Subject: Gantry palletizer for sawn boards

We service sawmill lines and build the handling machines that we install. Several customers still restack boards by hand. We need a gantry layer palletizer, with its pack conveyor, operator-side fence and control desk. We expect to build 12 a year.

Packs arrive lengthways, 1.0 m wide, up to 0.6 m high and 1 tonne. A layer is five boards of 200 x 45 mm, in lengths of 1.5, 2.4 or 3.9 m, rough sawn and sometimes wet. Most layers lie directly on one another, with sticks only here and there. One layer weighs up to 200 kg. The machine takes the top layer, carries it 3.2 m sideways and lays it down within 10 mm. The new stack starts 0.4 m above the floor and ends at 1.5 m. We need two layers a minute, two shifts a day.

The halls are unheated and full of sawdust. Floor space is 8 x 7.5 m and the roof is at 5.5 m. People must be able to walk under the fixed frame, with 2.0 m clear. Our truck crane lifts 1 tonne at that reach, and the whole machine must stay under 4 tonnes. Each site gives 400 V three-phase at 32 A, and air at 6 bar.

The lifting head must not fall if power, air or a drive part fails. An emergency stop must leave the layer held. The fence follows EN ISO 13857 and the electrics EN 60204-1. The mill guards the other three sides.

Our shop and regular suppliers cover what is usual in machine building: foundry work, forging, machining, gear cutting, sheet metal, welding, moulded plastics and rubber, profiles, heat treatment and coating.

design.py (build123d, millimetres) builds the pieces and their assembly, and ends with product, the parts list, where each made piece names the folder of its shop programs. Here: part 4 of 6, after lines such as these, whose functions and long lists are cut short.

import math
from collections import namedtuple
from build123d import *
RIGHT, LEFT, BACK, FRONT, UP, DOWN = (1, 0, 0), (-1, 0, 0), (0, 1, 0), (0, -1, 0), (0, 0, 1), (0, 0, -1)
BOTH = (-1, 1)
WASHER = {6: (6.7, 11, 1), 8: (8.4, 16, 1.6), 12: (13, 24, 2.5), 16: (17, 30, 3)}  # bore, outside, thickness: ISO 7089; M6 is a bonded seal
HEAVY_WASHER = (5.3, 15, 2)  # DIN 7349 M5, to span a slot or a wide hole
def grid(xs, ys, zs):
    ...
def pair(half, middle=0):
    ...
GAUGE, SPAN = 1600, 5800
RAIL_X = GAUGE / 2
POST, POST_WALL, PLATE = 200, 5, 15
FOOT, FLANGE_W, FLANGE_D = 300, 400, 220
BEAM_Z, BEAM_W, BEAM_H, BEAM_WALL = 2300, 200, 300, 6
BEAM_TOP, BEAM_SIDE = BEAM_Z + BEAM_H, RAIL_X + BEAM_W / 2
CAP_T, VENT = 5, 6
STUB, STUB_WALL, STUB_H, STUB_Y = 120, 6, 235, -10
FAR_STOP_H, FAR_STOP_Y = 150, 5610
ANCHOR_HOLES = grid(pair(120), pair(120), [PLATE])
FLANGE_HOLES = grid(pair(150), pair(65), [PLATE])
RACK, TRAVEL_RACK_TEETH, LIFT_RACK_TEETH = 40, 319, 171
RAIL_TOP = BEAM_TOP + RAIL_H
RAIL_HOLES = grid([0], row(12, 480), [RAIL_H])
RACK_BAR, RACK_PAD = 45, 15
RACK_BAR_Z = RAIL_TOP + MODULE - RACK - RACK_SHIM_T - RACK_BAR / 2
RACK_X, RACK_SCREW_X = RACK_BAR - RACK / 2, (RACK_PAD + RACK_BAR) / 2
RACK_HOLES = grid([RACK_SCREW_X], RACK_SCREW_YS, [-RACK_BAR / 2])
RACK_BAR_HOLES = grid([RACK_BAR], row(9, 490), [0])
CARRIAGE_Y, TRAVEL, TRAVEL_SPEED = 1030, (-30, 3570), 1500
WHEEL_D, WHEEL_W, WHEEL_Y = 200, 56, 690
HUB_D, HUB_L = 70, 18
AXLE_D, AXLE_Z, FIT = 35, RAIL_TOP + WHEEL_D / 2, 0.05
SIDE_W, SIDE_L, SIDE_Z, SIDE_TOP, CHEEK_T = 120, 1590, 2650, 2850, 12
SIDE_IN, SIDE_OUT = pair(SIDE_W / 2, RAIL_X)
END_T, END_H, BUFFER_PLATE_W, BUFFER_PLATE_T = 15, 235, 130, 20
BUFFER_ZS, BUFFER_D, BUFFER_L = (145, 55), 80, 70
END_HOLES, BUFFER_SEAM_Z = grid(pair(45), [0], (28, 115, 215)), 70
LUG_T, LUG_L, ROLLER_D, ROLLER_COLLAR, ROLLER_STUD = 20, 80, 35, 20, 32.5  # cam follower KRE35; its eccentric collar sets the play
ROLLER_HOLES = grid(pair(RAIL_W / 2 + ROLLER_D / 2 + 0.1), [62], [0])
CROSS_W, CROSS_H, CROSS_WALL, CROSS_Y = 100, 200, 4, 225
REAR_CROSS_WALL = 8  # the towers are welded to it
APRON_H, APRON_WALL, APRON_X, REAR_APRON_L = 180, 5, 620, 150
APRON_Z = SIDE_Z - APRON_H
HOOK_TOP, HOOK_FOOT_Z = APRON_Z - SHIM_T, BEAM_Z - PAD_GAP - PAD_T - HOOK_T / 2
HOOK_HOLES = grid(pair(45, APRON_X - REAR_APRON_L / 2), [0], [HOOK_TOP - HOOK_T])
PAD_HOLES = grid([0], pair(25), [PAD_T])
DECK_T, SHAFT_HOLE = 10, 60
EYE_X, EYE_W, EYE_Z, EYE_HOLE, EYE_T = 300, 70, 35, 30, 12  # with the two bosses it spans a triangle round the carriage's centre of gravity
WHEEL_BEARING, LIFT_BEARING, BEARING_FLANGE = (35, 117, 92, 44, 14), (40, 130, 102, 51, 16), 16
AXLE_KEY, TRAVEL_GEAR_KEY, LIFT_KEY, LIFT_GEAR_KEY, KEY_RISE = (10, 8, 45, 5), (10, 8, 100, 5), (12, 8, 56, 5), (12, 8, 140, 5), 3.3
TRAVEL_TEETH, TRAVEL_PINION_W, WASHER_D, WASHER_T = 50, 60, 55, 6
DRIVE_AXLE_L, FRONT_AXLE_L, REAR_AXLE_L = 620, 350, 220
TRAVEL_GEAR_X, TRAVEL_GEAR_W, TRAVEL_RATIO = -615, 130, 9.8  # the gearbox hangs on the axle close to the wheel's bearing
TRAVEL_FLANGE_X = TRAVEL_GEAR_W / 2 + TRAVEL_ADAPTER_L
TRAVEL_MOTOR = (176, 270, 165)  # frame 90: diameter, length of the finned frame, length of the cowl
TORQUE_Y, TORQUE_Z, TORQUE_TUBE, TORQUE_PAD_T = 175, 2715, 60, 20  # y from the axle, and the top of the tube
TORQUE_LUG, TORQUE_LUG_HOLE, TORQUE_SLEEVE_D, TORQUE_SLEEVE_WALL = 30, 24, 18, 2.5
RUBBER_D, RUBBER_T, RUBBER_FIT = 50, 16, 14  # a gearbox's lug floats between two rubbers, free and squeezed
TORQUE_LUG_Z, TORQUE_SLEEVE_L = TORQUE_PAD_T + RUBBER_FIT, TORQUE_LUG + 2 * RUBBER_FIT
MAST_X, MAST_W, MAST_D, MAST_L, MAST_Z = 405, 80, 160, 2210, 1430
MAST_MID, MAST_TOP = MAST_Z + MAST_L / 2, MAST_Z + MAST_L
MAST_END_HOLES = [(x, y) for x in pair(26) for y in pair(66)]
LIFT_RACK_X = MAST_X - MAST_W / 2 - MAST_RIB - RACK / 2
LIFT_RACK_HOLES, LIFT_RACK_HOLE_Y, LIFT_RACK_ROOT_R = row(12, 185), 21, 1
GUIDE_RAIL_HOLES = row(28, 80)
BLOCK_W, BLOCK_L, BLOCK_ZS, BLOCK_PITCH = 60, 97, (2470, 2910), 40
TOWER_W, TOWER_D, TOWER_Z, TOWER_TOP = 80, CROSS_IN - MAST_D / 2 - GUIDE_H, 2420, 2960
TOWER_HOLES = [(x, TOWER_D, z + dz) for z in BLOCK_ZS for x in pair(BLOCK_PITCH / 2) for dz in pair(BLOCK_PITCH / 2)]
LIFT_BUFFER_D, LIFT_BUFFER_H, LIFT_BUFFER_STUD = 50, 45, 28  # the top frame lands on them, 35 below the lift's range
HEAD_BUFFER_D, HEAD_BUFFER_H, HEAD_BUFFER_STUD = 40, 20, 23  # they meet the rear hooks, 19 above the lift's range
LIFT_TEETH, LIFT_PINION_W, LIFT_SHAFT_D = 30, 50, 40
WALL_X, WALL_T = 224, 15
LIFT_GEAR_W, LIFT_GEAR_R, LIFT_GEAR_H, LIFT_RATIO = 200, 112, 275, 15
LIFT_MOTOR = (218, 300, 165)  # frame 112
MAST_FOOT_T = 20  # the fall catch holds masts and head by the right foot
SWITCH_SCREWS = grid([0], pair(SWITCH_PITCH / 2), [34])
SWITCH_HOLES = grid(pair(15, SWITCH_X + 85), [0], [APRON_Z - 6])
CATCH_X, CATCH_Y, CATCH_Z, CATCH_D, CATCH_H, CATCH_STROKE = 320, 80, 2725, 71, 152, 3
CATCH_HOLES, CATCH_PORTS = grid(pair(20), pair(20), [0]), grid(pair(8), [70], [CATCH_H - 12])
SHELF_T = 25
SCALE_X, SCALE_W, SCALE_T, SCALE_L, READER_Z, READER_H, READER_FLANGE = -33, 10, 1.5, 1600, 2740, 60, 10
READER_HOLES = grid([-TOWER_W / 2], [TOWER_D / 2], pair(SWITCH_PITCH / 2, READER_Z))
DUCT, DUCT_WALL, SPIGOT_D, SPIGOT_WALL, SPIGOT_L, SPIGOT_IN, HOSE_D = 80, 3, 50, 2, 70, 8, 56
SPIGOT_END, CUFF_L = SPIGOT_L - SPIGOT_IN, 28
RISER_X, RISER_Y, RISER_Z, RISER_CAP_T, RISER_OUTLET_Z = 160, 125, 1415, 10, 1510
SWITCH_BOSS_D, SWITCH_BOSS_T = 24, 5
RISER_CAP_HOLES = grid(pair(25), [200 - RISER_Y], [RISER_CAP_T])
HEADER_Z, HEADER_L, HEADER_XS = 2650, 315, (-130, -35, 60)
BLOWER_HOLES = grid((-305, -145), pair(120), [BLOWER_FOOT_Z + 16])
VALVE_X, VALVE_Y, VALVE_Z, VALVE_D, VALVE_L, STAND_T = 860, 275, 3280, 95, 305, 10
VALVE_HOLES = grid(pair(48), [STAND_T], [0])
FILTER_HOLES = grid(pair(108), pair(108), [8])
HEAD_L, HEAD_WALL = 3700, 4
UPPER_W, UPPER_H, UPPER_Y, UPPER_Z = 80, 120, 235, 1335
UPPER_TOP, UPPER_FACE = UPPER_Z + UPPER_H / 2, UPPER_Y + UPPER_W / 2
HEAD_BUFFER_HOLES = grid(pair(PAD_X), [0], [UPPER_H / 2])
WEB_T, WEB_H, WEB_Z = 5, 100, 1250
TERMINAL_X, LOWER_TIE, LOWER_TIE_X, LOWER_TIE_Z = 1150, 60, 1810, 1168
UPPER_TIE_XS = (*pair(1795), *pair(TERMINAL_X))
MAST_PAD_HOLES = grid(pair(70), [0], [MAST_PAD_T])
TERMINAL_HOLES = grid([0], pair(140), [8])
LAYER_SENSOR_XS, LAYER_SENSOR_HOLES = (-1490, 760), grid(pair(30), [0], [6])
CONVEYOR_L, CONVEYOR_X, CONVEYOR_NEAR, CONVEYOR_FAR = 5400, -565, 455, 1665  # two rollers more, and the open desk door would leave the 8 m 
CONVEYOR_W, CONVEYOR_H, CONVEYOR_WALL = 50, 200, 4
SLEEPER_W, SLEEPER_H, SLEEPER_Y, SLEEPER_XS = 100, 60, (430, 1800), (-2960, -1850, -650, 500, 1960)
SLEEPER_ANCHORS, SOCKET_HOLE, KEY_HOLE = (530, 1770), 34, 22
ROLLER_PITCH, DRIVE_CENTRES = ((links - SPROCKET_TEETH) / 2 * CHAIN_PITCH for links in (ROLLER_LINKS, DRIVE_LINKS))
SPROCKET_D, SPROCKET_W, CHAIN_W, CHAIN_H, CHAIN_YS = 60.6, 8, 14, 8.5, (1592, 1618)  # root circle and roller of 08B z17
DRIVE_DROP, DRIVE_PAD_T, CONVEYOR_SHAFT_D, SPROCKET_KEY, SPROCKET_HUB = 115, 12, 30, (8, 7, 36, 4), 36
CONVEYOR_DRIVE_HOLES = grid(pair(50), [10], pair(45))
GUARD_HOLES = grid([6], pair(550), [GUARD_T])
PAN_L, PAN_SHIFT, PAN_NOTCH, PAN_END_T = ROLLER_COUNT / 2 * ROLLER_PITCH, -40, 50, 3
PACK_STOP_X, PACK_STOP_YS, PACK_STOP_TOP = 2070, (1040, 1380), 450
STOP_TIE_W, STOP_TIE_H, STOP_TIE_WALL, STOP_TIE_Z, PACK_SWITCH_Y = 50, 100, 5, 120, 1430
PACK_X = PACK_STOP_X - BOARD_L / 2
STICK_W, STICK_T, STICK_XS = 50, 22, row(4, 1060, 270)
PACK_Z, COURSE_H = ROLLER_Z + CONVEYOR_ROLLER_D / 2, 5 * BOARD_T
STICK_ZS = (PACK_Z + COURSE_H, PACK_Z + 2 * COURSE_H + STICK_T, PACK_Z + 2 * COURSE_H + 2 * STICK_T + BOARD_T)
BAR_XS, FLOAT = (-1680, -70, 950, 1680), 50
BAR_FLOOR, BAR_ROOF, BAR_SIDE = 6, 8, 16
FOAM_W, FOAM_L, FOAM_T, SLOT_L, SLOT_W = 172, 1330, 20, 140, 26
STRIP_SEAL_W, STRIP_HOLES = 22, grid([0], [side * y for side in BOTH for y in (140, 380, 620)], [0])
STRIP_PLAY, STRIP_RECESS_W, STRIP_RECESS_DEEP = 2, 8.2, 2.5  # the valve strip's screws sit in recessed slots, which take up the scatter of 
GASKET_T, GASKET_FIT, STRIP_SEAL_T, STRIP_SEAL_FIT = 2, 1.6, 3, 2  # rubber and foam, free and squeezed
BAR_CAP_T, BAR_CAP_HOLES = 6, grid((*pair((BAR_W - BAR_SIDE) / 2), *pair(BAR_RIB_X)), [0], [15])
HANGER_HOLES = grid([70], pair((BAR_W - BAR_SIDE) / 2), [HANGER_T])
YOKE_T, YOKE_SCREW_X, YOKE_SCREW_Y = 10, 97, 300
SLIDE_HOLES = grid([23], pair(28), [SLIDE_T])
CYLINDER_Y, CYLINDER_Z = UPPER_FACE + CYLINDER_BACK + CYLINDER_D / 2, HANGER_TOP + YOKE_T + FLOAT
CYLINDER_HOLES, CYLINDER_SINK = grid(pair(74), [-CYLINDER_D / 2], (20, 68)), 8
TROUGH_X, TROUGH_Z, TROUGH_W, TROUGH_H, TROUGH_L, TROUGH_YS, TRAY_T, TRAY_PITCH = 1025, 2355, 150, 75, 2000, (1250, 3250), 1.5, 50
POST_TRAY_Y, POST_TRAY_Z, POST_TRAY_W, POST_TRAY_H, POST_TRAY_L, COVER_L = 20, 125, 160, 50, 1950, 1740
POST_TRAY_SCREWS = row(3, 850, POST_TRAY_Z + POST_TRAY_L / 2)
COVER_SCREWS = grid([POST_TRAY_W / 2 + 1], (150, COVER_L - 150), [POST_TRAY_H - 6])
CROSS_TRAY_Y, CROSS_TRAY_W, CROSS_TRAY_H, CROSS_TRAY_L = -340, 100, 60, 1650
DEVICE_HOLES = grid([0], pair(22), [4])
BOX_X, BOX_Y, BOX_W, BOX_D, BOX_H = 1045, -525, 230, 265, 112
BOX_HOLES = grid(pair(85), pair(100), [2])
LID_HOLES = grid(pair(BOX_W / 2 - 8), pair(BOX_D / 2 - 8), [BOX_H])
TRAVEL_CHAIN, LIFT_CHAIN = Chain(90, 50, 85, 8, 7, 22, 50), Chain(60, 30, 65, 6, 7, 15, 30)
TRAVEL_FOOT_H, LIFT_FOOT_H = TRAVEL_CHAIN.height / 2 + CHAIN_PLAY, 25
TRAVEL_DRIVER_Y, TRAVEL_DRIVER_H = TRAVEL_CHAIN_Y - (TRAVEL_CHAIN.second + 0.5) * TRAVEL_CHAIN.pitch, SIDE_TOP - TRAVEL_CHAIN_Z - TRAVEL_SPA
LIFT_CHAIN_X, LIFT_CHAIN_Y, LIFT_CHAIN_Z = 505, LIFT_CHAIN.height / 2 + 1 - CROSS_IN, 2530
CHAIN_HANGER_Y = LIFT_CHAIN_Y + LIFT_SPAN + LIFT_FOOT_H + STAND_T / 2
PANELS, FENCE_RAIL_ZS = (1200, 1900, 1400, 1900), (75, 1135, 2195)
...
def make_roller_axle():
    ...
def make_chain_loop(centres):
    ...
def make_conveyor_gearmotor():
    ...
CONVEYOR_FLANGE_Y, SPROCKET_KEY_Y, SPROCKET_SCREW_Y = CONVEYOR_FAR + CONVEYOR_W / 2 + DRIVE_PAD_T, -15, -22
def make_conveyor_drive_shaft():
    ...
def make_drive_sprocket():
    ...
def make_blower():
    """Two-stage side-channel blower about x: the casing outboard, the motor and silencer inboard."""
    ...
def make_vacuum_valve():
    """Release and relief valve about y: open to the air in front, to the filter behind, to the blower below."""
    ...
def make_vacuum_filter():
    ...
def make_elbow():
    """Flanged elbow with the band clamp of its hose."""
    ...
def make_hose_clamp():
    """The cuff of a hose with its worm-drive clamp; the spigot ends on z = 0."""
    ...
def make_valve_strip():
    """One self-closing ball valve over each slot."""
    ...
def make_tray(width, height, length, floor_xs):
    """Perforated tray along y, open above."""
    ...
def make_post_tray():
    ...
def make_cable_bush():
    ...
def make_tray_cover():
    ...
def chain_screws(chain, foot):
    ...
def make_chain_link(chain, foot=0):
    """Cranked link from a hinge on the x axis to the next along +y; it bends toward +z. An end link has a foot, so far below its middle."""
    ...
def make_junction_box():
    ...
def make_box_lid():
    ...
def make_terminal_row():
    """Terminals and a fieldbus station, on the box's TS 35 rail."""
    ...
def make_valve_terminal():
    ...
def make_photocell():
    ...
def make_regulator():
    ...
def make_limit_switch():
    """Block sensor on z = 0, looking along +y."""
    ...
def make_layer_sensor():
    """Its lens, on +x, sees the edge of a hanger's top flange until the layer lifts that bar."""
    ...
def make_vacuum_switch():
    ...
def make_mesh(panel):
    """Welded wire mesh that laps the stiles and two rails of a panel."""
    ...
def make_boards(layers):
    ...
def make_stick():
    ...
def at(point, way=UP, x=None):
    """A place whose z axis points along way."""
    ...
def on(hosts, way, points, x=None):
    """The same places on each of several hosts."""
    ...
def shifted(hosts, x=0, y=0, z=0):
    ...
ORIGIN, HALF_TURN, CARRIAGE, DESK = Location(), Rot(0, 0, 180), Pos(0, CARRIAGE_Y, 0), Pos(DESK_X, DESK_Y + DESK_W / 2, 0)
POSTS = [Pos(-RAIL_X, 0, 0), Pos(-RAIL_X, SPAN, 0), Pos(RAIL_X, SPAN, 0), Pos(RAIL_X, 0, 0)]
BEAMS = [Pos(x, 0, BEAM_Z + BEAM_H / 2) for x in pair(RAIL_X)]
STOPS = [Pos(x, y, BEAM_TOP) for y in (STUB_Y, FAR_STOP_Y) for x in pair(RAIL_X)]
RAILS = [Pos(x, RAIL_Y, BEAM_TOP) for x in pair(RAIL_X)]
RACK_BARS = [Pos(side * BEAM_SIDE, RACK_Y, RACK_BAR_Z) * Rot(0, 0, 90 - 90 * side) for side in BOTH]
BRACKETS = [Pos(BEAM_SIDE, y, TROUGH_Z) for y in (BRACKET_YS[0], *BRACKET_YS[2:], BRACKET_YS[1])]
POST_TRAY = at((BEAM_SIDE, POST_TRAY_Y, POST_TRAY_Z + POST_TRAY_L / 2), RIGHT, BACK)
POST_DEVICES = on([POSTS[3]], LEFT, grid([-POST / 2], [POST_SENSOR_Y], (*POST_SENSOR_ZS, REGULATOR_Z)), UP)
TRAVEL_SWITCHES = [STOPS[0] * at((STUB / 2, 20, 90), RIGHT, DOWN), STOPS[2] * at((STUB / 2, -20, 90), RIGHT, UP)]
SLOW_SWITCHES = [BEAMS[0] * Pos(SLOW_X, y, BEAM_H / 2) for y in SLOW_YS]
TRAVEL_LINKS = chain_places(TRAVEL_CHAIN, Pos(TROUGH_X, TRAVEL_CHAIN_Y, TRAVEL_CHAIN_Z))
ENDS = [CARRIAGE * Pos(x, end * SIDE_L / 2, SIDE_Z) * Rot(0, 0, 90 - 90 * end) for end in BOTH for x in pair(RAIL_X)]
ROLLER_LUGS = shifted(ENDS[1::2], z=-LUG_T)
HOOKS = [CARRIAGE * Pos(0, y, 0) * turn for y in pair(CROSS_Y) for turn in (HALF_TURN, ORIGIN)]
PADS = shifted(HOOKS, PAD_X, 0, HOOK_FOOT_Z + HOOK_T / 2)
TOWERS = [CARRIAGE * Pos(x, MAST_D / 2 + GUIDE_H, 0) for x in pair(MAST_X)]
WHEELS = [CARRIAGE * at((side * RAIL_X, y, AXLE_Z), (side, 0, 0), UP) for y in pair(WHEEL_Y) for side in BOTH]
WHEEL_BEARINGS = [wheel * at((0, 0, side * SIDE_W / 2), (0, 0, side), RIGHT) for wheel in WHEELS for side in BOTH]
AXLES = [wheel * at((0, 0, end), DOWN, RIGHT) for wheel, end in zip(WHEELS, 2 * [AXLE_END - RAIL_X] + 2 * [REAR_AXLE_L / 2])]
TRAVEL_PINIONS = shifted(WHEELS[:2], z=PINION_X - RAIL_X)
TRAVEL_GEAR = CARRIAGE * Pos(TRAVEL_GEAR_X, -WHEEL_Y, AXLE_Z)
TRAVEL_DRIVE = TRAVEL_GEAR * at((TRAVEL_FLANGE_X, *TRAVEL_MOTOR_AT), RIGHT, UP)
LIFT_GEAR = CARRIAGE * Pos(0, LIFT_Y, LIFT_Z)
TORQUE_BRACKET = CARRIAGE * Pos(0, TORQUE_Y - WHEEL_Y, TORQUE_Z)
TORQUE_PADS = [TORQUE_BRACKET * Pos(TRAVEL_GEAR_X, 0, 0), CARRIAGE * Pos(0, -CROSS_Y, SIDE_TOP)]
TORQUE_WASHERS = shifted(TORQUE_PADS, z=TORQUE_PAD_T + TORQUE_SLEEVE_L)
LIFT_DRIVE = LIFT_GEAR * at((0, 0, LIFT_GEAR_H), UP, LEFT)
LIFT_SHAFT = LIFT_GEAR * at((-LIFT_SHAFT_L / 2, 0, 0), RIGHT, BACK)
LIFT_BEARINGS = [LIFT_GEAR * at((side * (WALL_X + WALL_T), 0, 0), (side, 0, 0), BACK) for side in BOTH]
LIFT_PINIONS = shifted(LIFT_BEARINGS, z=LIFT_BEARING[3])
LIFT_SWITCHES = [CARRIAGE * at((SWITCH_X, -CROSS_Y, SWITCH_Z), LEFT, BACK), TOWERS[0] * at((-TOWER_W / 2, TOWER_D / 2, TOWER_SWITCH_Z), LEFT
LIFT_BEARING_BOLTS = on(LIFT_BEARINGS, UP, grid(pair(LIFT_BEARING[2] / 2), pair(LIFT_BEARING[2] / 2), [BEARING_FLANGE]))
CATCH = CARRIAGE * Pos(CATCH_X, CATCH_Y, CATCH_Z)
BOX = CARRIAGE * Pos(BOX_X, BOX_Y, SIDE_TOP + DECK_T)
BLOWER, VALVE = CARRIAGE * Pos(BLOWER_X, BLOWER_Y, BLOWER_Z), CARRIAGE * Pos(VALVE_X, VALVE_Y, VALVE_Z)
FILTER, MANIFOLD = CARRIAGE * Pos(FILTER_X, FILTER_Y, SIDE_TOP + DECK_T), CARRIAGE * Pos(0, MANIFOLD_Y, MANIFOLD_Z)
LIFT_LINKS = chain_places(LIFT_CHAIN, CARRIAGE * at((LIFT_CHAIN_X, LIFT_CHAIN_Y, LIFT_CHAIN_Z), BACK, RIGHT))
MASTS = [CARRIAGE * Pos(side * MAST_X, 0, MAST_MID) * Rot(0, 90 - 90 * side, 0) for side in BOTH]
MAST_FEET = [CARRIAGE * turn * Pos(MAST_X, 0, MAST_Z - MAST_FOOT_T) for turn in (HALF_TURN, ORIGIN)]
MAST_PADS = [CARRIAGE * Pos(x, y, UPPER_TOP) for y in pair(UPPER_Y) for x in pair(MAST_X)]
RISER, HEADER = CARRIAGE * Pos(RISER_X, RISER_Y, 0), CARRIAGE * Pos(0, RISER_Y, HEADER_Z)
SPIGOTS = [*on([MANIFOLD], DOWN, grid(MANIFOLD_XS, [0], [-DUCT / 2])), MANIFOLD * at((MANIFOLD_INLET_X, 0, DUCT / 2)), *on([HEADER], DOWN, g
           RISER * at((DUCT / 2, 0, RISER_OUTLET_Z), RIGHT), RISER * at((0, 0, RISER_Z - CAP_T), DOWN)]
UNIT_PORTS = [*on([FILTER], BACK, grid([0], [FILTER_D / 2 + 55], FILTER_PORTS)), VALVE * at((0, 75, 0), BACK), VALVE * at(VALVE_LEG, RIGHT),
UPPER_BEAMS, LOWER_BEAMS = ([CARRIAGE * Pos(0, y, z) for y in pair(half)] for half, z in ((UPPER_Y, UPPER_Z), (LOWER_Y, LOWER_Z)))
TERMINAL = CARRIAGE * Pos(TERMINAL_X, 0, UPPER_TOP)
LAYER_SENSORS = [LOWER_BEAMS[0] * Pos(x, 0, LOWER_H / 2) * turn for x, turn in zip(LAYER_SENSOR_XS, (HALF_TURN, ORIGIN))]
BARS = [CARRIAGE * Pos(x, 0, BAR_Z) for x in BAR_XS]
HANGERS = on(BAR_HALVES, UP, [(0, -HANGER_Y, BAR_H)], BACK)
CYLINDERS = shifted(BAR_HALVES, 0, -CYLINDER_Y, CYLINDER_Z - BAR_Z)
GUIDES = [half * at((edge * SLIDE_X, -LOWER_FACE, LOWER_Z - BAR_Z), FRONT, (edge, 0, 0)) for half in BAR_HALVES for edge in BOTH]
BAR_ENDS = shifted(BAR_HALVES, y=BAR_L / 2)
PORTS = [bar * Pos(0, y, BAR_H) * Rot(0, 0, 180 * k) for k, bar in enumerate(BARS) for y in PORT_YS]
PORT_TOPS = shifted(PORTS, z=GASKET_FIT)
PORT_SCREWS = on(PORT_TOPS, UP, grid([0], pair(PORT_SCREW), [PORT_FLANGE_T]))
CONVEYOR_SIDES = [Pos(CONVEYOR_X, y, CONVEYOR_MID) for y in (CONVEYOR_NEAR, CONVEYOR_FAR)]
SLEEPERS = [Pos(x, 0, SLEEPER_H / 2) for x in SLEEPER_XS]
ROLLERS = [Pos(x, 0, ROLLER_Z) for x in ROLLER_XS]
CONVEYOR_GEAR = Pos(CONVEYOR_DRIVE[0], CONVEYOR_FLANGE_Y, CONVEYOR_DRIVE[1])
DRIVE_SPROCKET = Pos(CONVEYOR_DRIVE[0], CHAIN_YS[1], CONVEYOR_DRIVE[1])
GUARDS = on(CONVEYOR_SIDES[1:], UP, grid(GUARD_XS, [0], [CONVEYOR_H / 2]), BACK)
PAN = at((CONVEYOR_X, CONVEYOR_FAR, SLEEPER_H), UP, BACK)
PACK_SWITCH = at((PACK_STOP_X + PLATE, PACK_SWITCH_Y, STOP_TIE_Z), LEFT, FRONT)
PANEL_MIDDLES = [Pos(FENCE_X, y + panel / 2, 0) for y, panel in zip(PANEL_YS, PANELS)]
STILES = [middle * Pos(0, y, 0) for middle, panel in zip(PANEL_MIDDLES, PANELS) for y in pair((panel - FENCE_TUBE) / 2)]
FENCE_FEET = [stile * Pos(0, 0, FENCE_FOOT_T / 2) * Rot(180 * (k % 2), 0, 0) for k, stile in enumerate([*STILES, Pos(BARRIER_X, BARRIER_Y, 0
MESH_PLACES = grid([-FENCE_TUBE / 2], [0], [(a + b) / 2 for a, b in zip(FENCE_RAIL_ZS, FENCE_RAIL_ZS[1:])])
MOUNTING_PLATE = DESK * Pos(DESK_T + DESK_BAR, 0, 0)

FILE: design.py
GEAR_FACE = MOUNTING_PLATE * Pos(DESK_PLATE_T, 0, 0)
HANDLE = DESK * at((HANDLE_AT[0], DESK_W / 2, HANDLE_AT[1]), BACK, RIGHT)
DOOR = DESK * Pos(DOOR_X, 0, DESK_BAR_Z)
DOOR_FRAME = DOOR * Pos(-DESK_T - DOOR_TUBE / 2, 0, 0)
HINGES, LOCKS = on([DOOR], UP, HINGE_PINS, RIGHT), on([DOOR], RIGHT, LOCK_HOLES, FRONT)
LIP_SEATS = [DESK * CONSOLE * at(point, (side, 0, 0)) for side, point in zip(BOTH, LIP_HOLES)]
CONSOLE_SCREWS = on([DESK * CONSOLE], UP, CONSOLE_HOLES)
BACK_STRIP_SCREWS = [DESK * at(point, (0, side, 0)) for side in BOTH for point in back_strip_screws(side * (DESK_W / 2 + DESK_T))]
# Earth studs: desk floor, mounting plate, door, the tray post's foot, conveyor
EARTH_STUDS = [DESK * at((130, 470, DESK_FLOOR), UP), GEAR_FACE * at((0, 470, 110), RIGHT), DESK * at((DOOR_X - DESK_T, 470, 110), LEFT),
               POSTS[3] * at((50, (POST + FOOT) / 4, PLATE), UP), at((2050, CONVEYOR_FAR + CONVEYOR_W / 2, 160), BACK)]
FANS = [DESK * at((FAN_AT[0], side * DESK_W / 2, FAN_AT[1]), (0, side, 0), (-side, 0, 0)) for side in BOTH]
RESISTOR = DESK * at((RESISTOR_AT[0], -DESK_W / 2, RESISTOR_AT[1]), FRONT, RIGHT)
GLANDS = on([DESK], LEFT, grid([0], DESK_CABLE_YS, [DESK_CABLE_Z]), BACK) + [RESISTOR * Pos(0, RESISTOR_LEAD, 0)]
BUTTONS = on([DESK * CONSOLE], UP, CONSOLE_DEVICES, RIGHT) + [DESK * Pos(*BEACON_AT, DESK_H)]

PLACES = {}


def copies(name, piece, places):
    """The piece at each of its places, which are kept for the order of assembly."""
    PLACES[name] = places
    return [place * piece for place in places]


def set_screws(hosts, shaft_d, length, z):
    """Set screws on -x whose tips bear on the shaft."""
    return on(hosts, LEFT, [(-(shaft_d - FIT) / 2 - length, 0, z)])


def behind(hosts, grip):
    """Where the nut of each screw or panel device sits."""
    return on(hosts, DOWN, [(0, 0, -grip)])


if __name__ == "__main__":
    assembly = Compound(children=[
        *copies("Foot plate", make_foot_plate(), POSTS),  # Foot plate
        *copies("Post", make_post(), shifted(POSTS[:3], z=PLATE)),  # Post
        *copies("Tray post", make_tray_post(), shifted(POSTS[3:], z=PLATE)),  # Tray post
        *copies("Flange plate", make_flange_plate(), shifted(POSTS, z=BEAM_Z - 2 * PLATE) + shifted(POSTS, z=BEAM_Z - PLATE)),  # Flange plate
        *copies("Post anchor", make_anchor(16, PLATE), on(POSTS, UP, ANCHOR_HOLES)),  # Post anchor
        *copies("Flange bolt", make_hex_bolt(16, 50), on(shifted(POSTS, z=BEAM_Z - PLATE), UP, FLANGE_HOLES)),  # Flange bolt
        *copies("Flange nut", make_nut(16), on(shifted(POSTS, z=BEAM_Z - 3 * PLATE), DOWN, FLANGE_HOLES)),  # Flange nut
        *copies("Runway beam", make_runway_beam(), BEAMS),  # Runway beam
        *copies("Beam cap", make_beam_cap(), on(BEAMS, FRONT, [(0, -POST / 2, 0)], RIGHT) + on(BEAMS, BACK, [(0, SPAN + POST / 2, 0)], RIGHT)),  # Beam cap

        *copies("End beam", make_end_beam(), [Pos(0, y, BEAM_Z + BEAM_H / 2) for y in (0, SPAN)]),  # End beam
        *copies("Left stub", make_left_stub(), STOPS[:1]),  # Left stub
        *copies("Right stub", make_right_stub(), STOPS[1:2]),  # Right stub
        *copies("Left far stop", make_left_far_stop(), STOPS[2:3]),  # Left far stop
        *copies("Right far stop", make_right_far_stop(), STOPS[3:]),  # Right far stop
        *copies("Stub cap", make_stub_cap(), shifted(STOPS[:2], z=STUB_H) + shifted(STOPS[2:], z=FAR_STOP_H)),  # Stub cap
        *copies("Strike pad", make_strike_pad(), [stop * at((0, end * STUB / 2, SIDE_Z + z - BEAM_TOP), (0, end, 0), RIGHT) for stops, end, z in zip((STOPS[:2], STOPS[2:]), (1, -1), BUFFER_ZS) for stop in stops]),  # Strike pad
        *copies("Rail", make_rail(), RAILS),  # Rail
        *copies("Rail screw", make_countersunk_screw(6, 35), on(RAILS, UP, RAIL_HOLES)),  # Rail screw
        *copies("Rack pad", make_rack_pad(), RACK_BARS),  # Rack pad
        *copies("Rack bar", make_rack_bar(), RACK_BARS),  # Rack bar
        *copies("Rack shim", make_rack_shim(), on(RACK_BARS, UP, moved(RACK_HOLES, z=RACK_BAR), RIGHT)),  # Rack shim
        *copies("Travel rack", make_travel_rack(), shifted(RACK_BARS, RACK_X, 0, RAIL_TOP - RACK_BAR_Z)),  # Travel rack
        *copies("Rack screw", make_countersunk_screw(8, 60), on(RACK_BARS, DOWN, RACK_HOLES)),  # Rack screw
        *copies("Rack bar screw", make_countersunk_screw(10, 40), on(RACK_BARS, RIGHT, RACK_BAR_HOLES)),  # Rack bar screw
        *copies("Trough bracket", make_trough_bracket(), BRACKETS[:3]),  # Trough bracket
        *copies("Chain bracket", make_chain_bracket(), BRACKETS[3:]),  # Chain bracket
        *copies("Trough", make_tray(TROUGH_W, TROUGH_H, TROUGH_L, (*pair(55), *pair(TRAVEL_CHAIN.screws / 2))), [Pos(TROUGH_X, y, TROUGH_Z) for y in TROUGH_YS]),  # Trough
        *copies("Trough screw", make_cap_screw(6, 10), on(BRACKETS[:3], UP, grid(pair(55, TROUGH_X - BEAM_SIDE), [0], [TRAY_T]))),  # Trough screw
        *copies("Post tray", make_post_tray(), [POST_TRAY]),  # Post tray
        *copies("Post tray washer", make_washer(*HEAVY_WASHER), on([ORIGIN], RIGHT, grid([BEAM_SIDE + TRAY_T], [POST_TRAY_Y], POST_TRAY_SCREWS))),  # Post tray washer
        *copies("Post tray screw", make_cap_screw(5, 10), shifted(PLACES["Post tray washer"], z=HEAVY_WASHER[2])),  # Post tray screw
        *copies("Tray cover", make_tray_cover(), shifted([POST_TRAY], y=-POST_TRAY_L / 2)),  # Tray cover
        *copies("Cover screw", make_tapping_screw(4.2, 9.5), on(PLACES["Tray cover"], RIGHT, COVER_SCREWS)),  # Cover screw
        *copies("Photocell", make_photocell(), POST_DEVICES[:2]),  # Photocell
        *copies("Air regulator", make_regulator(), POST_DEVICES[2:]),  # Air regulator
        *copies("Post device screw", make_cap_screw(5, 10), on(POST_DEVICES, UP, DEVICE_HOLES)),  # Post device screw
        *copies("Travel switch", make_limit_switch(), TRAVEL_SWITCHES),  # Travel switch
        *copies("Slow switch", make_limit_switch(), SLOW_SWITCHES),  # Slow switch
        *copies("Travel switch screw", make_cap_screw(5, 40), on(TRAVEL_SWITCHES + SLOW_SWITCHES, UP, SWITCH_SCREWS)),  # Travel switch screw
        *copies("Travel chain foot", make_chain_link(TRAVEL_CHAIN, TRAVEL_FOOT_H), TRAVEL_LINKS[:1]),  # Travel chain foot
        *copies("Travel chain link", make_chain_link(TRAVEL_CHAIN), TRAVEL_LINKS[1:-1]),  # Travel chain link
        *copies("Travel chain driver", make_chain_link(TRAVEL_CHAIN, TRAVEL_DRIVER_H), TRAVEL_LINKS[-1:]),  # Travel chain driver
        *copies("Trough chain screw", make_cap_screw(6, 16), on(TRAVEL_LINKS[:1], UP, chain_screws(TRAVEL_CHAIN, TRAVEL_FOOT_H))),  # Trough chain screw
        *copies("Cheek", make_cheek(), [CARRIAGE * Pos(x, 0, SIDE_Z) for middle in pair(RAIL_X) for x in pair((SIDE_W - CHEEK_T) / 2, middle)]),  # Cheek
        *copies("Top flat", make_top_flat(), [CARRIAGE * Pos(x, 0, SIDE_TOP) for x in pair(RAIL_X)]),  # Top flat
        *copies("End plate", make_end_plate(), ENDS),  # End plate
        *copies("Roller lug", make_roller_lug(), ROLLER_LUGS),  # Roller lug
        *copies("Lifting boss", make_lifting_boss(), [CARRIAGE * at((side * SIDE_OUT, -40, (SIDE_Z + SIDE_TOP) / 2), (side, 0, 0)) for side in BOTH]),  # Lifting boss
        *copies("Lifting eye", make_lifting_eye(), shifted([TORQUE_BRACKET], EYE_X)),  # Lifting eye
        *copies("Cross beam", make_cross_beam(), [CARRIAGE * Pos(0, -CROSS_Y, SIDE_Z + CROSS_H / 2)]),  # Cross beam
        *copies("Rear cross beam", make_cross_beam(REAR_CROSS_WALL), [CARRIAGE * Pos(0, CROSS_Y, SIDE_Z + CROSS_H / 2)]),  # Rear cross beam
        *copies("Front apron", make_front_apron(), [CARRIAGE * Pos(0, -CROSS_Y, APRON_Z + APRON_H / 2)]),  # Front apron
        *copies("Rear apron", make_rear_apron(), [CARRIAGE * Pos(x, CROSS_Y, APRON_Z + APRON_H / 2) for x in pair(APRON_X - REAR_APRON_L / 2)]),  # Rear apron
        *copies("Nut bar", make_nut_bar(), shifted(HOOKS, z=APRON_Z + APRON_WALL)),  # Nut bar
        *copies("Master tower", make_master_tower(), TOWERS[:1]),  # Master tower
        *copies("Tower", make_tower(), TOWERS[1:]),  # Tower
        *copies("Bearing wall", make_bearing_wall(), [CARRIAGE * Pos(x, 0, 0) for x in pair(WALL_X + WALL_T / 2)]),  # Bearing wall
        *copies("Torque bracket", make_torque_bracket(), shifted([TORQUE_BRACKET], z=-TORQUE_TUBE / 2)),  # Torque bracket
        *copies("Torque pad", make_torque_pad(), TORQUE_PADS),  # Torque pad
        *copies("Catch shelf", make_catch_shelf(), shifted([CARRIAGE], z=CATCH_Z - SHELF_T)),  # Catch shelf
        *copies("Box deck", make_box_deck(), [CARRIAGE * Pos(0, 0, SIDE_TOP)]),  # Box deck
        *copies("Deck rib", make_deck_rib(), [CARRIAGE * Pos(SIDE_OUT, BOX_Y + BOX_D / 2 - 10, SIDE_TOP)]),  # Deck rib
        *copies("Blower deck", make_blower_deck(), [CARRIAGE * Pos(0, 0, SIDE_TOP)]),  # Blower deck
        *copies("Filter deck", make_filter_deck(), shifted([FILTER], z=-DECK_T)),  # Filter deck
        *copies("Valve stand", make_valve_stand(), [VALVE]),  # Valve stand
        *copies("Chain stand", make_chain_stand(), [CARRIAGE * Pos(LIFT_CHAIN_X, LIFT_CHAIN_Y - LIFT_FOOT_H - STAND_T / 2, 0)]),  # Chain stand
        *copies("Manifold", make_manifold(), [MANIFOLD]),  # Manifold
        *copies("Spigot", make_spigot(), SPIGOTS),  # Spigot
        *copies("Hose clamp", make_hose_clamp(), shifted(SPIGOTS, z=SPIGOT_END) + UNIT_PORTS),  # Hose clamp
        *copies("Buffer plate", make_buffer_plate(), shifted(ENDS, y=END_T)),  # Buffer plate
        *copies("Lower buffer plate", make_lower_buffer_plate(), shifted(ENDS, y=END_T)),  # Lower buffer plate
        *copies("Buffer plate screw", make_cap_screw(10, 35), on(shifted(ENDS, y=END_T + BUFFER_PLATE_T), BACK, END_HOLES)),  # Buffer plate screw
        *copies("Buffer", make_buffer(), on(ENDS[:2], BACK, [(0, END_T + BUFFER_PLATE_T, BUFFER_ZS[0])]) + on(ENDS[2:], BACK, [(0, END_T + BUFFER_PLATE_T, BUFFER_ZS[1])])),  # Buffer
        *copies("Side roller", make_side_roller(), on(ROLLER_LUGS, UP, ROLLER_HOLES)),  # Side roller
        *copies("Side roller nut", make_nut(16, 8), shifted(PLACES["Side roller"], z=LUG_T)),  # Side roller nut
        *copies("Hook", make_hook(), HOOKS),  # Hook
        *copies("Hook shim", make_hook_shim(), shifted(HOOKS, z=HOOK_TOP)),  # Hook shim
        *copies("Hook bolt", make_hex_bolt(10, 30), on(HOOKS, DOWN, HOOK_HOLES)),  # Hook bolt
        *copies("Hook pad", make_hook_pad(), PADS),  # Hook pad
        *copies("Pad screw", make_countersunk_screw(6, 25), on(PADS, UP, PAD_HOLES)),  # Pad screw
        *copies("Wheel", make_wheel(), WHEELS),  # Wheel
        *copies("Wheel set screw", make_set_screw(8, 16), set_screws(WHEELS, AXLE_D, 16, (WHEEL_W + HUB_L) / 2)),  # Wheel set screw
        *copies("Wheel bearing housing", make_bearing_housing(WHEEL_BEARING), WHEEL_BEARINGS),  # Wheel bearing housing
        *copies("Wheel bearing insert", make_bearing_insert(WHEEL_BEARING), WHEEL_BEARINGS),  # Wheel bearing insert
        *copies("Wheel bearing set screw", make_set_screw(6, 8), set_screws(WHEEL_BEARINGS, AXLE_D, 8, WHEEL_BEARING[3] - 6)),  # Wheel bearing set screw
        *copies("Wheel bearing bolt", make_cap_screw(12, 30), on(WHEEL_BEARINGS, UP, grid(pair(WHEEL_BEARING[2] / 2), pair(WHEEL_BEARING[2] / 2), [BEARING_FLANGE]))),  # Wheel bearing bolt
        *copies("Drive axle", make_drive_axle(), AXLES[:1]),  # Drive axle
        *copies("Front axle", make_front_axle(), AXLES[1:2]),  # Front axle
        *copies("Rear axle", make_rear_axle(), AXLES[2:]),  # Rear axle
        *copies("Cross shaft", make_cross_shaft(), shifted(AXLES[:1], z=DRIVE_AXLE_L + 2)),  # Cross shaft
        *copies("Shaft coupling", make_coupling(), [AXLES[0] * Pos(0, 0, DRIVE_AXLE_L + 1), AXLES[1] * Pos(0, 0, FRONT_AXLE_L + 1)]),  # Shaft coupling
        *copies("Wheel key", make_key(AXLE_KEY, AXLE_D), WHEELS),  # Wheel key
        *copies("Pinion key", make_key(AXLE_KEY, AXLE_D), shifted(AXLES[:2], z=FRONT_KEYS[0][1])),  # Pinion key
        *copies("Travel gear key", make_key(TRAVEL_GEAR_KEY, AXLE_D), shifted(AXLES[:1], z=DRIVE_KEYS[2][1])),  # Travel gear key
        *copies("Travel pinion", make_travel_pinion(), TRAVEL_PINIONS),  # Travel pinion
        *copies("End washer", make_end_washer(), shifted(TRAVEL_PINIONS, z=TRAVEL_PINION_W) + TORQUE_WASHERS),  # End washer
        *copies("Pinion bolt", make_hex_bolt(12, 25), shifted(TRAVEL_PINIONS, z=TRAVEL_PINION_W + WASHER_T)),  # Pinion bolt
        *copies("Travel gear case", make_travel_gear_case(), [TRAVEL_GEAR]),  # Travel gear case
        *copies("Travel gear output", make_gear_output(AXLE_D, AXLE_KEY, TRAVEL_GEAR_W, TRAVEL_WHEEL_D, -30), [TRAVEL_GEAR * at((0, 0, 0), RIGHT, UP)]),  # Travel gear output
        *copies("Travel motor", make_motor(TRAVEL_MOTOR), [TRAVEL_DRIVE]),  # Travel motor
        *copies("Travel rotor", make_rotor(TRAVEL_MOTOR, TRAVEL_FLANGE_X + 30), [TRAVEL_DRIVE]),  # Travel rotor
        *copies("Travel brake", make_brake(TRAVEL_MOTOR), [TRAVEL_DRIVE]),  # Travel brake
        *copies("Travel encoder", make_encoder(TRAVEL_MOTOR), [TRAVEL_DRIVE]),  # Travel encoder
        *copies("Travel motor cowl", make_cowl(TRAVEL_MOTOR), [TRAVEL_DRIVE]),  # Travel motor cowl
        *copies("Torque rubber", make_washer(TORQUE_SLEEVE_D, RUBBER_D, RUBBER_T), on(TORQUE_PADS, UP, grid([0], [0], (TORQUE_PAD_T, TORQUE_PAD_T + TORQUE_SLEEVE_L - RUBBER_T)))),  # Torque rubber
        *copies("Torque sleeve", make_torque_sleeve(), shifted(TORQUE_PADS, z=TORQUE_PAD_T)),  # Torque sleeve
        *copies("Torque bolt", make_hex_bolt(12, 80), shifted(TORQUE_WASHERS, z=WASHER_T)),  # Torque bolt
        *copies("Lift gear case", make_lift_gear_case(), [LIFT_GEAR]),  # Lift gear case
        *copies("Lift gear output", make_gear_output(LIFT_SHAFT_D, LIFT_KEY, LIFT_GEAR_W, 200, 13), [LIFT_GEAR * at((0, 0, 0), RIGHT, BACK)]),  # Lift gear output
        *copies("Lift motor", make_motor(LIFT_MOTOR), [LIFT_DRIVE]),  # Lift motor
        *copies("Lift rotor", make_rotor(LIFT_MOTOR, LIFT_GEAR_H - 70), [LIFT_DRIVE]),  # Lift rotor
        *copies("Lift brake", make_brake(LIFT_MOTOR), [LIFT_DRIVE]),  # Lift brake
        *copies("Lift encoder", make_encoder(LIFT_MOTOR), [LIFT_DRIVE]),  # Lift encoder
        *copies("Lift motor cowl", make_cowl(LIFT_MOTOR), [LIFT_DRIVE]),  # Lift motor cowl
        *copies("Lift shaft", make_lift_shaft(), [LIFT_SHAFT]),  # Lift shaft
        *copies("Lift key", make_key(LIFT_KEY, LIFT_SHAFT_D), [LIFT_SHAFT * Pos(0, 0, z) for _, z in LIFT_KEYS[:2]]),  # Lift key
        *copies("Lift gear key", make_key(LIFT_GEAR_KEY, LIFT_SHAFT_D), shifted([LIFT_SHAFT], z=LIFT_KEYS[2][1])),  # Lift gear key
        *copies("Lift bearing housing", make_bearing_housing(LIFT_BEARING), LIFT_BEARINGS),  # Lift bearing housing
        *copies("Lift bearing insert", make_bearing_insert(LIFT_BEARING), LIFT_BEARINGS),  # Lift bearing insert
        *copies("Lift bearing set screw", make_set_screw(6, 8), set_screws(LIFT_BEARINGS, LIFT_SHAFT_D, 8, LIFT_BEARING[3] - 6)),  # Lift bearing set screw
        *copies("Lift bearing washer", make_washer(*WASHER[12]), LIFT_BEARING_BOLTS),  # Lift bearing washer
        *copies("Lift bearing bolt", make_cap_screw(12, 35), shifted(LIFT_BEARING_BOLTS, z=WASHER[12][2])),  # Lift bearing bolt
        *copies("Lift pinion", make_lift_pinion(), LIFT_PINIONS),  # Lift pinion
        *copies("Lift pinion set screw", make_set_screw(8, 16), set_screws(LIFT_PINIONS, LIFT_SHAFT_D, 16, HUB_L / 2)),  # Lift pinion set screw
        *copies("Catch housing", make_catch_housing(), [CATCH]),  # Catch housing
        *copies("Catch wedge", make_catch_wedge(), [CATCH]),  # Catch wedge
        *copies("Catch screw", make_cap_screw(6, 40), on([CATCH], DOWN, moved(CATCH_HOLES, z=-SHELF_T))),  # Catch screw
        *copies("Catch rod", make_catch_rod(), shifted([CATCH], z=MAST_Z - CATCH_Z)),  # Catch rod
        *copies("Catch rod bolt", make_hex_bolt(16, 50), on(PLACES["Catch rod"], DOWN, [(0, 0, -MAST_FOOT_T)])),  # Catch rod bolt
        *copies("Height scale", make_height_scale(), TOWERS[:1]),  # Height scale
        *copies("Height reader", make_height_reader(), TOWERS[:1]),  # Height reader
        *copies("Reader screw", make_cap_screw(5, 16), on(TOWERS[:1], LEFT, moved(READER_HOLES, -READER_FLANGE))),  # Reader screw
        *copies("Guide block", make_guide_block(), [CARRIAGE * Pos(x, MAST_D / 2, z) for x in pair(MAST_X) for z in BLOCK_ZS]),  # Guide block
        *copies("Block screw", make_cap_screw(8, 60), on(TOWERS, BACK, TOWER_HOLES)),  # Block screw
        *copies("Lift buffer", make_round_buffer(LIFT_BUFFER_D, LIFT_BUFFER_H, 10, LIFT_BUFFER_STUD), shifted(TOWERS, 0, TOWER_D / 2, TOWER_TOP)),  # Lift buffer
        *copies("Switch bracket", make_switch_bracket(), [CARRIAGE * Pos(0, -CROSS_Y, 0)]),  # Switch bracket
        *copies("Switch bracket screw", make_cap_screw(5, 12), on([CARRIAGE * Pos(0, -CROSS_Y, 0)], DOWN, SWITCH_HOLES)),  # Switch bracket screw
        *copies("Lift switch", make_limit_switch(), LIFT_SWITCHES),  # Lift switch
        *copies("Lift switch screw", make_cap_screw(5, 40), on(LIFT_SWITCHES, UP, SWITCH_SCREWS)),  # Lift switch screw
        *copies("Cross tray", make_tray(CROSS_TRAY_W, CROSS_TRAY_H, CROSS_TRAY_L, [0]), [CARRIAGE * at((0, CROSS_TRAY_Y, SIDE_TOP), UP, BACK)]),  # Cross tray
        *copies("Cross tray screw", make_cap_screw(6, 10), on([CARRIAGE], UP, grid(pair(RAIL_X), [CROSS_TRAY_Y], [SIDE_TOP + TRAY_T]))),  # Cross tray screw
        *copies("Junction box", make_junction_box(), [BOX]),  # Junction box
        *copies("Box screw", make_cap_screw(6, 10), on([BOX], UP, BOX_HOLES)),  # Box screw
        *copies("Terminal row", make_terminal_row(), [BOX]),  # Terminal row
        *copies("Box lid", make_box_lid(), shifted([BOX], z=BOX_H)),  # Box lid
        *copies("Lid screw", make_cap_screw(5, 16), on(shifted([BOX], z=6), UP, LID_HOLES)),  # Lid screw
        *copies("Deck chain screw", make_cap_screw(6, 16), on(TRAVEL_LINKS[-1:], UP, chain_screws(TRAVEL_CHAIN, TRAVEL_DRIVER_H))),  # Deck chain screw
        *copies("Blower", make_blower(), [BLOWER]),  # Blower
        *copies("Blower bolt", make_hex_bolt(8, 25), on([BLOWER], UP, BLOWER_HOLES)),  # Blower bolt
        *copies("Vacuum valve", make_vacuum_valve(), [VALVE]),  # Vacuum valve
        *copies("Valve screw", make_cap_screw(8, 20), on([VALVE], BACK, VALVE_HOLES)),  # Valve screw
        *copies("Vacuum filter", make_vacuum_filter(), [FILTER]),  # Vacuum filter
        *copies("Filter screw", make_cap_screw(8, 16), on([FILTER], UP, FILTER_HOLES)),  # Filter screw
        *copies("Lift chain foot", make_chain_link(LIFT_CHAIN, LIFT_FOOT_H), LIFT_LINKS[:1]),  # Lift chain foot
        *copies("Lift chain link", make_chain_link(LIFT_CHAIN), LIFT_LINKS[1:-1]),  # Lift chain link
        *copies("Lift chain driver", make_chain_link(LIFT_CHAIN, LIFT_FOOT_H), LIFT_LINKS[-1:]),  # Lift chain driver
        *copies("Lift chain screw", make_cap_screw(6, 16), on(LIFT_LINKS[:1], UP, chain_screws(LIFT_CHAIN, LIFT_FOOT_H)) + on(LIFT_LINKS[-1:], UP, chain_screws(LIFT_CHAIN, LIFT_FOOT_H))),  # Lift chain screw
        *copies("Mast", make_mast(), MASTS),  # Mast
        *copies("Lift rack", make_lift_rack(), on(MASTS, FRONT, [(LIFT_RACK_X - MAST_X, 0, 0)], RIGHT)),  # Lift rack
        *copies("Lift rack screw", make_cap_screw(8, 55), on(MASTS, LEFT, grid([LIFT_RACK_X - MAST_X - RACK / 2], [LIFT_RACK_HOLE_Y], LIFT_RACK_HOLES))),  # Lift rack screw
        *copies("Guide rail", make_guide_rail(), shifted(MASTS, y=MAST_D / 2)),  # Guide rail
        *copies("Guide rail screw", make_cap_screw(8, 25), on(MASTS, BACK, grid([0], [MAST_D / 2 + 14], GUIDE_RAIL_HOLES))),  # Guide rail screw
        *copies("Mast foot", make_mast_foot(), MAST_FEET),  # Mast foot
        *copies("Mast foot screw", make_cap_screw(12, 45), on(MAST_FEET, DOWN, [(x, y, 0) for x, y in MAST_END_HOLES])),  # Mast foot screw
        *copies("Top frame", make_top_frame(), [CARRIAGE * Pos(0, 0, MAST_TOP)]),  # Top frame
        *copies("Top frame screw", make_cap_screw(12, 40), on(MAST_FEET, UP, [(x, y, MAST_FOOT_T + MAST_L + PLATE) for x, y in MAST_END_HOLES])),  # Top frame screw
        *copies("Cable bush", make_cable_bush(), [MAST_FEET[1] * at((0, 0, 0), DOWN), MAST_FEET[1] * at((0, 0, MAST_FOOT_T + MAST_L + PLATE), UP)]),  # Cable bush
        *copies("Chain hanger", make_chain_hanger(), [CARRIAGE * Pos(LIFT_CHAIN_X, CHAIN_HANGER_Y, 0)]),  # Chain hanger
        *copies("Riser", make_riser(), [RISER]),  # Riser
        *copies("Riser floor", make_riser_floor(), shifted([RISER], z=RISER_Z - CAP_T)),  # Riser floor
        *copies("Riser cap", make_riser_cap(), shifted([RISER], z=MAST_TOP - RISER_CAP_T)),  # Riser cap
        *copies("Riser screw", make_cap_screw(8, 25), on(shifted([RISER], z=MAST_TOP + PLATE - RISER_CAP_T), UP, RISER_CAP_HOLES)),  # Riser screw
        *copies("Header", make_header(), [HEADER]),  # Header
        *copies("Header cap", make_header_cap(), [HEADER * at((RISER_X - DUCT / 2 - HEADER_L, 0, 0), LEFT, BACK)]),  # Header cap
        *copies("Switch boss", make_switch_boss(), [RISER * at((-DUCT / 2, 0, RISER_OUTLET_Z), LEFT)]),  # Switch boss
        *copies("Vacuum switch", make_vacuum_switch(), shifted(PLACES["Switch boss"], z=SWITCH_BOSS_T)),  # Vacuum switch
        *copies("Upper beam", make_upper_beam(), UPPER_BEAMS),  # Upper beam
        *copies("Front lower beam", make_front_lower_beam(), LOWER_BEAMS[:1]),  # Front lower beam
        *copies("Rear lower beam", make_rear_lower_beam(), LOWER_BEAMS[1:]),  # Rear lower beam
        *copies("Head web", make_head_web(), [CARRIAGE * Pos(0, y, WEB_Z) for y in pair(UPPER_FACE + WEB_T / 2)]),  # Head web
        *copies("Upper tie", make_upper_tie(), [CARRIAGE * Pos(x, 0, UPPER_Z) for x in UPPER_TIE_XS]),  # Upper tie
        *copies("Lower tie", make_lower_tie(), [CARRIAGE * Pos(x, 0, LOWER_TIE_Z) for x in pair(LOWER_TIE_X)]),  # Lower tie

        *copies("Upper cap", make_upper_cap(), [beam * at((end * HEAD_L / 2, 0, 0), (end, 0, 0), BACK) for end in BOTH for beam in UPPER_BEAMS]),  # Upper cap
        *copies("Lower cap", make_lower_cap(), [beam * at((end * HEAD_L / 2, 0, 0), (end, 0, 0), BACK) for end in BOTH for beam in LOWER_BEAMS]),  # Lower cap
        *copies("Mast pad", make_mast_pad(), MAST_PADS),  # Mast pad
        *copies("Cylinder pad", make_cylinder_pad(), CYLINDERS),  # Cylinder pad
        *copies("Riser seat", make_riser_seat(), shifted([RISER], z=UPPER_TOP)),  # Riser seat
        *copies("Head buffer", make_round_buffer(HEAD_BUFFER_D, HEAD_BUFFER_H, 8, HEAD_BUFFER_STUD), on(UPPER_BEAMS[1:], UP, HEAD_BUFFER_HOLES)),  # Head buffer
        *copies("Head washer", make_washer(*WASHER[16]), on(shifted(MAST_PADS, z=MAST_FOOT_T), UP, MAST_PAD_HOLES)),  # Head washer
        *copies("Head bolt", make_hex_bolt(16, 40), shifted(PLACES["Head washer"], z=WASHER[16][2])),  # Head bolt
        *copies("Valve terminal", make_valve_terminal(), [TERMINAL]),  # Valve terminal
        *copies("Valve terminal screw", make_cap_screw(4, 12), on([TERMINAL], UP, TERMINAL_HOLES)),  # Valve terminal screw
        *copies("Layer sensor", make_layer_sensor(), LAYER_SENSORS),  # Layer sensor
        *copies("Layer sensor screw", make_cap_screw(5, 12), on(LAYER_SENSORS, UP, LAYER_SENSOR_HOLES)),  # Layer sensor screw
        *copies("Hanger guide", make_hanger_guide(), GUIDES),  # Hanger guide
        *copies("Guide washer", make_washer(*HEAVY_WASHER), on(GUIDES, UP, SLIDE_HOLES)),  # Guide washer
        *copies("Hanger guide screw", make_cap_screw(5, 35), shifted(PLACES["Guide washer"], z=HEAVY_WASHER[2])),  # Hanger guide screw
        *copies("Float cylinder", make_float_cylinder(), CYLINDERS),  # Float cylinder
        *copies("Cylinder screw", make_cap_screw(8, 60), on(CYLINDERS, FRONT, moved(CYLINDER_HOLES, y=CYLINDER_SINK))),  # Cylinder screw
        *copies("Float yoke", make_float_yoke(), CYLINDERS),  # Float yoke
        *copies("Yoke screw", make_cap_screw(8, 20), on(CYLINDERS, UP, grid(pair(YOKE_SCREW_X), [CYLINDER_Y - YOKE_SCREW_Y], [-FLOAT]))),  # Yoke screw
        *copies("Hanger", make_hanger(), HANGERS),  # Hanger
        *copies("Hanger washer", make_washer(*WASHER[8]), on(HANGERS, UP, HANGER_HOLES)),  # Hanger washer
        *copies("Hanger screw", make_cap_screw(8, 25), shifted(PLACES["Hanger washer"], z=WASHER[8][2])),  # Hanger screw
        *copies("Suction bar", make_suction_bar(), BARS),  # Suction bar
        *copies("Strip seal", make_strip_seal(), shifted(BARS, z=BAR_FLOOR)),  # Strip seal
        *copies("Valve strip", make_valve_strip(), shifted(BARS, z=BAR_FLOOR + STRIP_SEAL_FIT)),  # Valve strip
        *copies("Strip screw", make_button_screw(4, 12), on(BARS, DOWN, moved(STRIP_HOLES, z=STRIP_RECESS_DEEP))),  # Strip screw
        *copies("Foam pad", make_foam_pad(), shifted(BARS, z=-FOAM_T)),  # Foam pad
        *copies("Cap gasket", make_cap_gasket(), BAR_ENDS),  # Cap gasket
        *copies("Bar cap", make_bar_cap(), shifted(BAR_ENDS, y=GASKET_FIT)),  # Bar cap
        *copies("Bar cap screw", make_cap_screw(6, 20), on(shifted(BAR_ENDS, y=GASKET_FIT + BAR_CAP_T), BACK, BAR_CAP_HOLES)),  # Bar cap screw
        *copies("Port gasket", make_port_gasket(), PORTS),  # Port gasket
        *copies("Link elbow", make_elbow(), PORT_TOPS[::2]),  # Link elbow
        *copies("Feed elbow", make_elbow(), PORT_TOPS[1::6]),  # Feed elbow
        *copies("Port blank", make_port_blank(), PORT_TOPS[3:6:2]),  # Port blank
        *copies("Sealing washer", make_washer(*WASHER[6]), PORT_SCREWS),  # Sealing washer
        *copies("Port screw", make_cap_screw(6, 20), shifted(PORT_SCREWS, z=WASHER[6][2])),  # Port screw
        *copies("Sleeper", make_sleeper(), SLEEPERS),  # Sleeper
        *copies("Sleeper anchor", make_anchor(12, CONVEYOR_WALL), on(SLEEPERS, UP, grid([0], SLEEPER_ANCHORS, [CONVEYOR_WALL - SLEEPER_H / 2]))),  # Sleeper anchor
        *copies("Near conveyor side", make_near_conveyor_side(), CONVEYOR_SIDES[:1]),  # Near conveyor side
        *copies("Far conveyor side", make_far_conveyor_side(), CONVEYOR_SIDES[1:]),  # Far conveyor side
        *copies("Conveyor cap", make_conveyor_cap(), [side * at((end * CONVEYOR_L / 2, 0, 0), (end, 0, 0), BACK) for side in CONVEYOR_SIDES for end in BOTH]),  # Conveyor cap
        *copies("Drive pad", make_drive_pad(), [CONVEYOR_GEAR]),  # Drive pad
        *copies("Chain pan", make_chain_pan(), [Pos(x, 0, 0) * PAN for x in pair(PAN_L / 2, PAN_SHIFT)]),  # Chain pan
        *copies("Pan end", make_pan_end(), [Pos(x, 0, 0) * PAN for x in pair(PACK_STOP_X - CONVEYOR_X)]),  # Pan end
        *copies("Stop tie", make_stop_tie(), [Pos(PACK_STOP_X + PLATE + STOP_TIE_W / 2, 0, STOP_TIE_Z)]),  # Stop tie
        *copies("Pack stop", make_pack_stop(), [Pos(PACK_STOP_X, 0, 0)]),  # Pack stop
        *copies("Pack switch", make_limit_switch(), [PACK_SWITCH]),  # Pack switch
        *copies("Pack switch screw", make_cap_screw(5, 40), on([PACK_SWITCH], UP, SWITCH_SCREWS)),  # Pack switch screw
        *copies("Roller", make_roller(), ROLLERS),  # Roller
        *copies("Roller axle", make_roller_axle(), ROLLERS),  # Roller axle
        *copies("Axle screw", make_cap_screw(12, 20), on(ROLLERS, BACK, [(0, ROLLER_SPAN[1] + CONVEYOR_WALL, 0)])),  # Axle screw
        *copies("Roller chain", make_chain_loop(ROLLER_PITCH), [roller * Pos(0, CHAIN_YS[k % 2], 0) for k, roller in enumerate(ROLLERS[:-1])]),  # Roller chain
        *copies("Conveyor gearmotor", make_conveyor_gearmotor(), [CONVEYOR_GEAR]),  # Conveyor gearmotor
        *copies("Conveyor drive shaft", make_conveyor_drive_shaft(), [CONVEYOR_GEAR]),  # Conveyor drive shaft
        *copies("Gearmotor screw", make_cap_screw(8, 20), on([CONVEYOR_GEAR], BACK, CONVEYOR_DRIVE_HOLES)),  # Gearmotor screw
        *copies("Sprocket key", make_key(SPROCKET_KEY, CONVEYOR_SHAFT_D), [DRIVE_SPROCKET * at((0, SPROCKET_KEY_Y, 0), BACK, DOWN)]),  # Sprocket key
        *copies("Drive sprocket", make_drive_sprocket(), [DRIVE_SPROCKET]),  # Drive sprocket
        *copies("Sprocket set screw", make_set_screw(6, 10), shifted([DRIVE_SPROCKET], 0, SPROCKET_SCREW_Y, CONVEYOR_SHAFT_D / 2 + 10)),  # Sprocket set screw
        *copies("Drive chain", make_chain_loop(DRIVE_CENTRES), [DRIVE_SPROCKET * Rot(0, -math.degrees(math.asin(DRIVE_DROP / DRIVE_CENTRES)), 0)]),  # Drive chain
        *copies("Chain guard", make_chain_guard(), GUARDS),  # Chain guard
        *copies("Guard screw", make_cap_screw(4, 8), on(GUARDS, UP, GUARD_HOLES)),  # Guard screw
        *copies("Board course", make_boards(5), [Pos(PACK_X, CARRIAGE_Y, z) for z in (PACK_Z, STICK_ZS[0] + STICK_T)]),  # Board course
        *copies("Board layer", make_boards(1), [Pos(PACK_X, CARRIAGE_Y, z + STICK_T) for z in STICK_ZS[1:]]),  # Board layer
        *copies("Stick", make_stick(), [Pos(x, CARRIAGE_Y, z) for z in STICK_ZS for x in STICK_XS]),  # Stick
        *copies("Fence stile", make_fence_stile(), STILES),  # Fence stile
        *copies("Short fence rail", make_short_fence_rail(), on(PANEL_MIDDLES[:1], UP, grid([0], [0], FENCE_RAIL_ZS), RIGHT)),  # Short fence rail
        *copies("Long fence rail", make_long_fence_rail(), on(PANEL_MIDDLES[1::2], UP, grid([0], [0], FENCE_RAIL_ZS), RIGHT)),  # Long fence rail
        *copies("Middle fence rail", make_middle_fence_rail(), on(PANEL_MIDDLES[2:3], UP, grid([0], [0], FENCE_RAIL_ZS), RIGHT)),  # Middle fence rail
        *copies("Short mesh", make_mesh(PANELS[0]), on(PANEL_MIDDLES[:1], UP, MESH_PLACES, RIGHT)),  # Short mesh
        *copies("Long mesh", make_mesh(PANELS[1]), on(PANEL_MIDDLES[1::2], UP, MESH_PLACES, RIGHT)),  # Long mesh
        *copies("Middle mesh", make_mesh(PANELS[2]), on(PANEL_MIDDLES[2:3], UP, MESH_PLACES, RIGHT)),  # Middle mesh
        *copies("Fence foot", make_fence_foot(), FENCE_FEET),  # Fence foot
